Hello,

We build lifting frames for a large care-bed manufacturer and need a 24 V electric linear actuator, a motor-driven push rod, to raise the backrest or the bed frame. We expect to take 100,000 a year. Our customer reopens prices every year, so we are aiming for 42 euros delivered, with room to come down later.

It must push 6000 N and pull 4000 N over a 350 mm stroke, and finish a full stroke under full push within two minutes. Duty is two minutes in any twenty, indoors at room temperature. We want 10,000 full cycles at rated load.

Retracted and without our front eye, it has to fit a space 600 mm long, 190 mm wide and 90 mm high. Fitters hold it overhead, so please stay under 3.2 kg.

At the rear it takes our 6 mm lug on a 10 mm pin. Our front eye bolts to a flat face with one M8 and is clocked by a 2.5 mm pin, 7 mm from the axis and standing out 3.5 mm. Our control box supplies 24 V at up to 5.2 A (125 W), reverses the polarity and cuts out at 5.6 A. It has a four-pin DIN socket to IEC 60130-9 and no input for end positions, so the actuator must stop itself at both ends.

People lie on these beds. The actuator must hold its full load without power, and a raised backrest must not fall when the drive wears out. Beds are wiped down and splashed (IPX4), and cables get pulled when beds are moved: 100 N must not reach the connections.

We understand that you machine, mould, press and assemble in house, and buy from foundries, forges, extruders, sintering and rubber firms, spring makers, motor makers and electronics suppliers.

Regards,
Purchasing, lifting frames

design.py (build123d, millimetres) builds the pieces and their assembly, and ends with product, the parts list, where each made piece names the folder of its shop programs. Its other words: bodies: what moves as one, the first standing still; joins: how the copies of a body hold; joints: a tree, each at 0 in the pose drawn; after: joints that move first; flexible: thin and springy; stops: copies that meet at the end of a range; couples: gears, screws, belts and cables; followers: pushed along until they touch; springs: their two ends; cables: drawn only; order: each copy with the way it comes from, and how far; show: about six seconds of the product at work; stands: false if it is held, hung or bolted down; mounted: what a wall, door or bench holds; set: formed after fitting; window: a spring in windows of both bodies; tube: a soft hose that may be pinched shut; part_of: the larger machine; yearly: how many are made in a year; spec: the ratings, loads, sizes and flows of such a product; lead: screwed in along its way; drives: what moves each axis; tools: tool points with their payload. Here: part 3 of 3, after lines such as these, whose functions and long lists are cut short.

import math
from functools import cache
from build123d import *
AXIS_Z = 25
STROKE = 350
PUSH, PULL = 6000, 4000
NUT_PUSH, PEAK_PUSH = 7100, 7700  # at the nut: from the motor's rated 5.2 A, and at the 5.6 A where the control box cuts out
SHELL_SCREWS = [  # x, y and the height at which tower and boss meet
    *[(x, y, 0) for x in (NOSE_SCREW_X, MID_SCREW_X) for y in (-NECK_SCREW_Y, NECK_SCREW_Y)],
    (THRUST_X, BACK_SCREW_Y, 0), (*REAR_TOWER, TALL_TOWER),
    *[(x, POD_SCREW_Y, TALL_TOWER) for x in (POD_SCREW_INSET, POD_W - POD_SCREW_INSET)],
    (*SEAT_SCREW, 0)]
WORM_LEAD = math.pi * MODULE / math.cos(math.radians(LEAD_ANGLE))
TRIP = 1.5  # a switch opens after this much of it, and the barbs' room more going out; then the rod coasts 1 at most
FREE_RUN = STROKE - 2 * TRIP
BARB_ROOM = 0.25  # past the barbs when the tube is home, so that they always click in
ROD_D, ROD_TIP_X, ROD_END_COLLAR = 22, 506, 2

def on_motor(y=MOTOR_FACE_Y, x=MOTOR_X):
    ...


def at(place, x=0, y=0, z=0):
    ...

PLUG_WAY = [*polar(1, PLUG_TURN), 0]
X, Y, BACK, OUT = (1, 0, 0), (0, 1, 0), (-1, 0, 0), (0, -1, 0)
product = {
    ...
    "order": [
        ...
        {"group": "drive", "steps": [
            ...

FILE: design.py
            {"group": "motor unit", "steps": [
                {"put": ["Front member-1"]},
                {"put": ["Worm bush-1"], "from": Y, "travel": 10},
                {"put": ["Wheel axle-1"], "from": X, "travel": 50},
                {"group": "wheel", "steps": [
                    {"put": ["Wheel insert-1"]},
                    {"put": ["Worm wheel-1"], "from": BACK, "travel": 20},  # moulded over it
                    {"put": ["Brake spring-1"], "from": X, "travel": 20},  # it is opened over a tapered sleeve
                    {"put": ["Heat collar-1"], "from": X, "travel": 20},
                    {"put": ["Tang holder-1"], "from": OUT, "travel": 15}]},
                {"put": ["@wheel"], "from": X, "travel": 40},
                {"group": "motor", "steps": [
                    {"put": ["Motor-1", "Armature-1"]},
                    {"put": ["Worm shaft-1"], "from": Y, "travel": 100},  # the motor's maker presses it in before winding
                    {"put": ["Motor ring-1"], "from": OUT, "travel": 12}]},
                {"put": ["@motor"], "from": OUT, "travel": 62, "lead": WORM_LEAD, "at": at(on_motor())},  # only the rotor turns
                {"put": ["Motor screw-1", "Motor screw-2", "Holder screw-1"], "from": Y, "travel": 60}]},
            {"put": ["@motor unit"], "from": BACK, "travel": 25}]},
        {"put": ["@drive"], "from": [0, 0, 1], "travel": 65},
        {"group": "board", "steps": [
            {"put": ["Switch board-1"]},
            {"put": ["Bypass diode-1", "Bypass diode-2"], "from": Y, "travel": 5},
            {"put": ["Limit switch-1", "Switch plunger-1"], "from": Y, "travel": 5},
            {"put": ["Limit switch-2", "Switch plunger-2"], "from": Y, "travel": 5},
            {"put": ["Board socket-1"], "from": OUT, "travel": 5},
            {"put": ["Harness plug-1"], "from": OUT, "travel": 10}]},
        {"put": ["@board"], "from": [0, 0, 1], "travel": 80},
        {"group": "clevis", "steps": [{"put": ["Rear clevis-1"]}, {"put": ["Clevis O-ring-1"], "from": BACK, "travel": 40}]},
        {"put": ["@clevis"], "from": [0, 0, 1], "travel": 70},
        {"put": ["Cable grommet-1"], "from": [0, 0, 1], "travel": 60},
        {"put": ["Pod seal-1", "Back seal-1", "Neck seal-1"], "from": [0, 0, 1], "travel": 60},

        {"put": [f"Screw O-ring-{k + 1}" for k in range(len(SHELL_SCREWS))], "from": [0, 0, 1], "travel": 60},
        {"put": ["Upper shell-1"], "from": [0, 0, 1], "travel": 60},
        {"put": [f"Shell screw-{k + 1}" for k in range(len(SHELL_SCREWS))], "from": [0, 0, -1], "travel": 75},
        {"group": "plug", "steps": [
            {"put": ["Plug insert-1"]},
            {"put": ["Plug body-1"], "from": [-v for v in PLUG_WAY], "travel": 30},  # moulded over insert and cable
            {"put": ["Plug O-ring-1"], "from": PLUG_WAY, "travel": 20}]},
        {"put": ["@plug"], "from": [0, 0, 1], "travel": 30},
    ],
    "show": [{"move": {"stroke": run + shift, "tube float": shift}, "seconds": seconds, "steady": True}
             for run, shift, seconds in ((FREE_RUN, 0, 3), (FREE_RUN, TRIP + BARB_ROOM, 0.3), (FREE_RUN, 0, 0.3), (0, 0, 3))],
    "stands": False,
    "mounted": ["Rear clevis-1"],  # it swings there on a pin, and the bed holds the rod too, by a front eye
    "part_of": "care bed",
    "spec": {
        "size": [540, None, 80],
        "grams": 2900, "volts": 24, "watts": 125,
        "work": [{"drive": "stroke", "by": "motor", "out": "stroke", "travel": STROKE, "newtons": PUSH, "rated": NUT_PUSH}],
        "loads": [{"on": "Rod end-1", "newtons": newtons, "way": way, "at": [ROD_TIP_X, 0, AXIS_Z]} for newtons, way in ((PUSH, BACK), (PULL, X))]
                 + [{"on": "Bearing outer ring-1", "newtons": newtons, "way": way} for newtons, way in ((PUSH, BACK), (PULL, X))],
    },
}
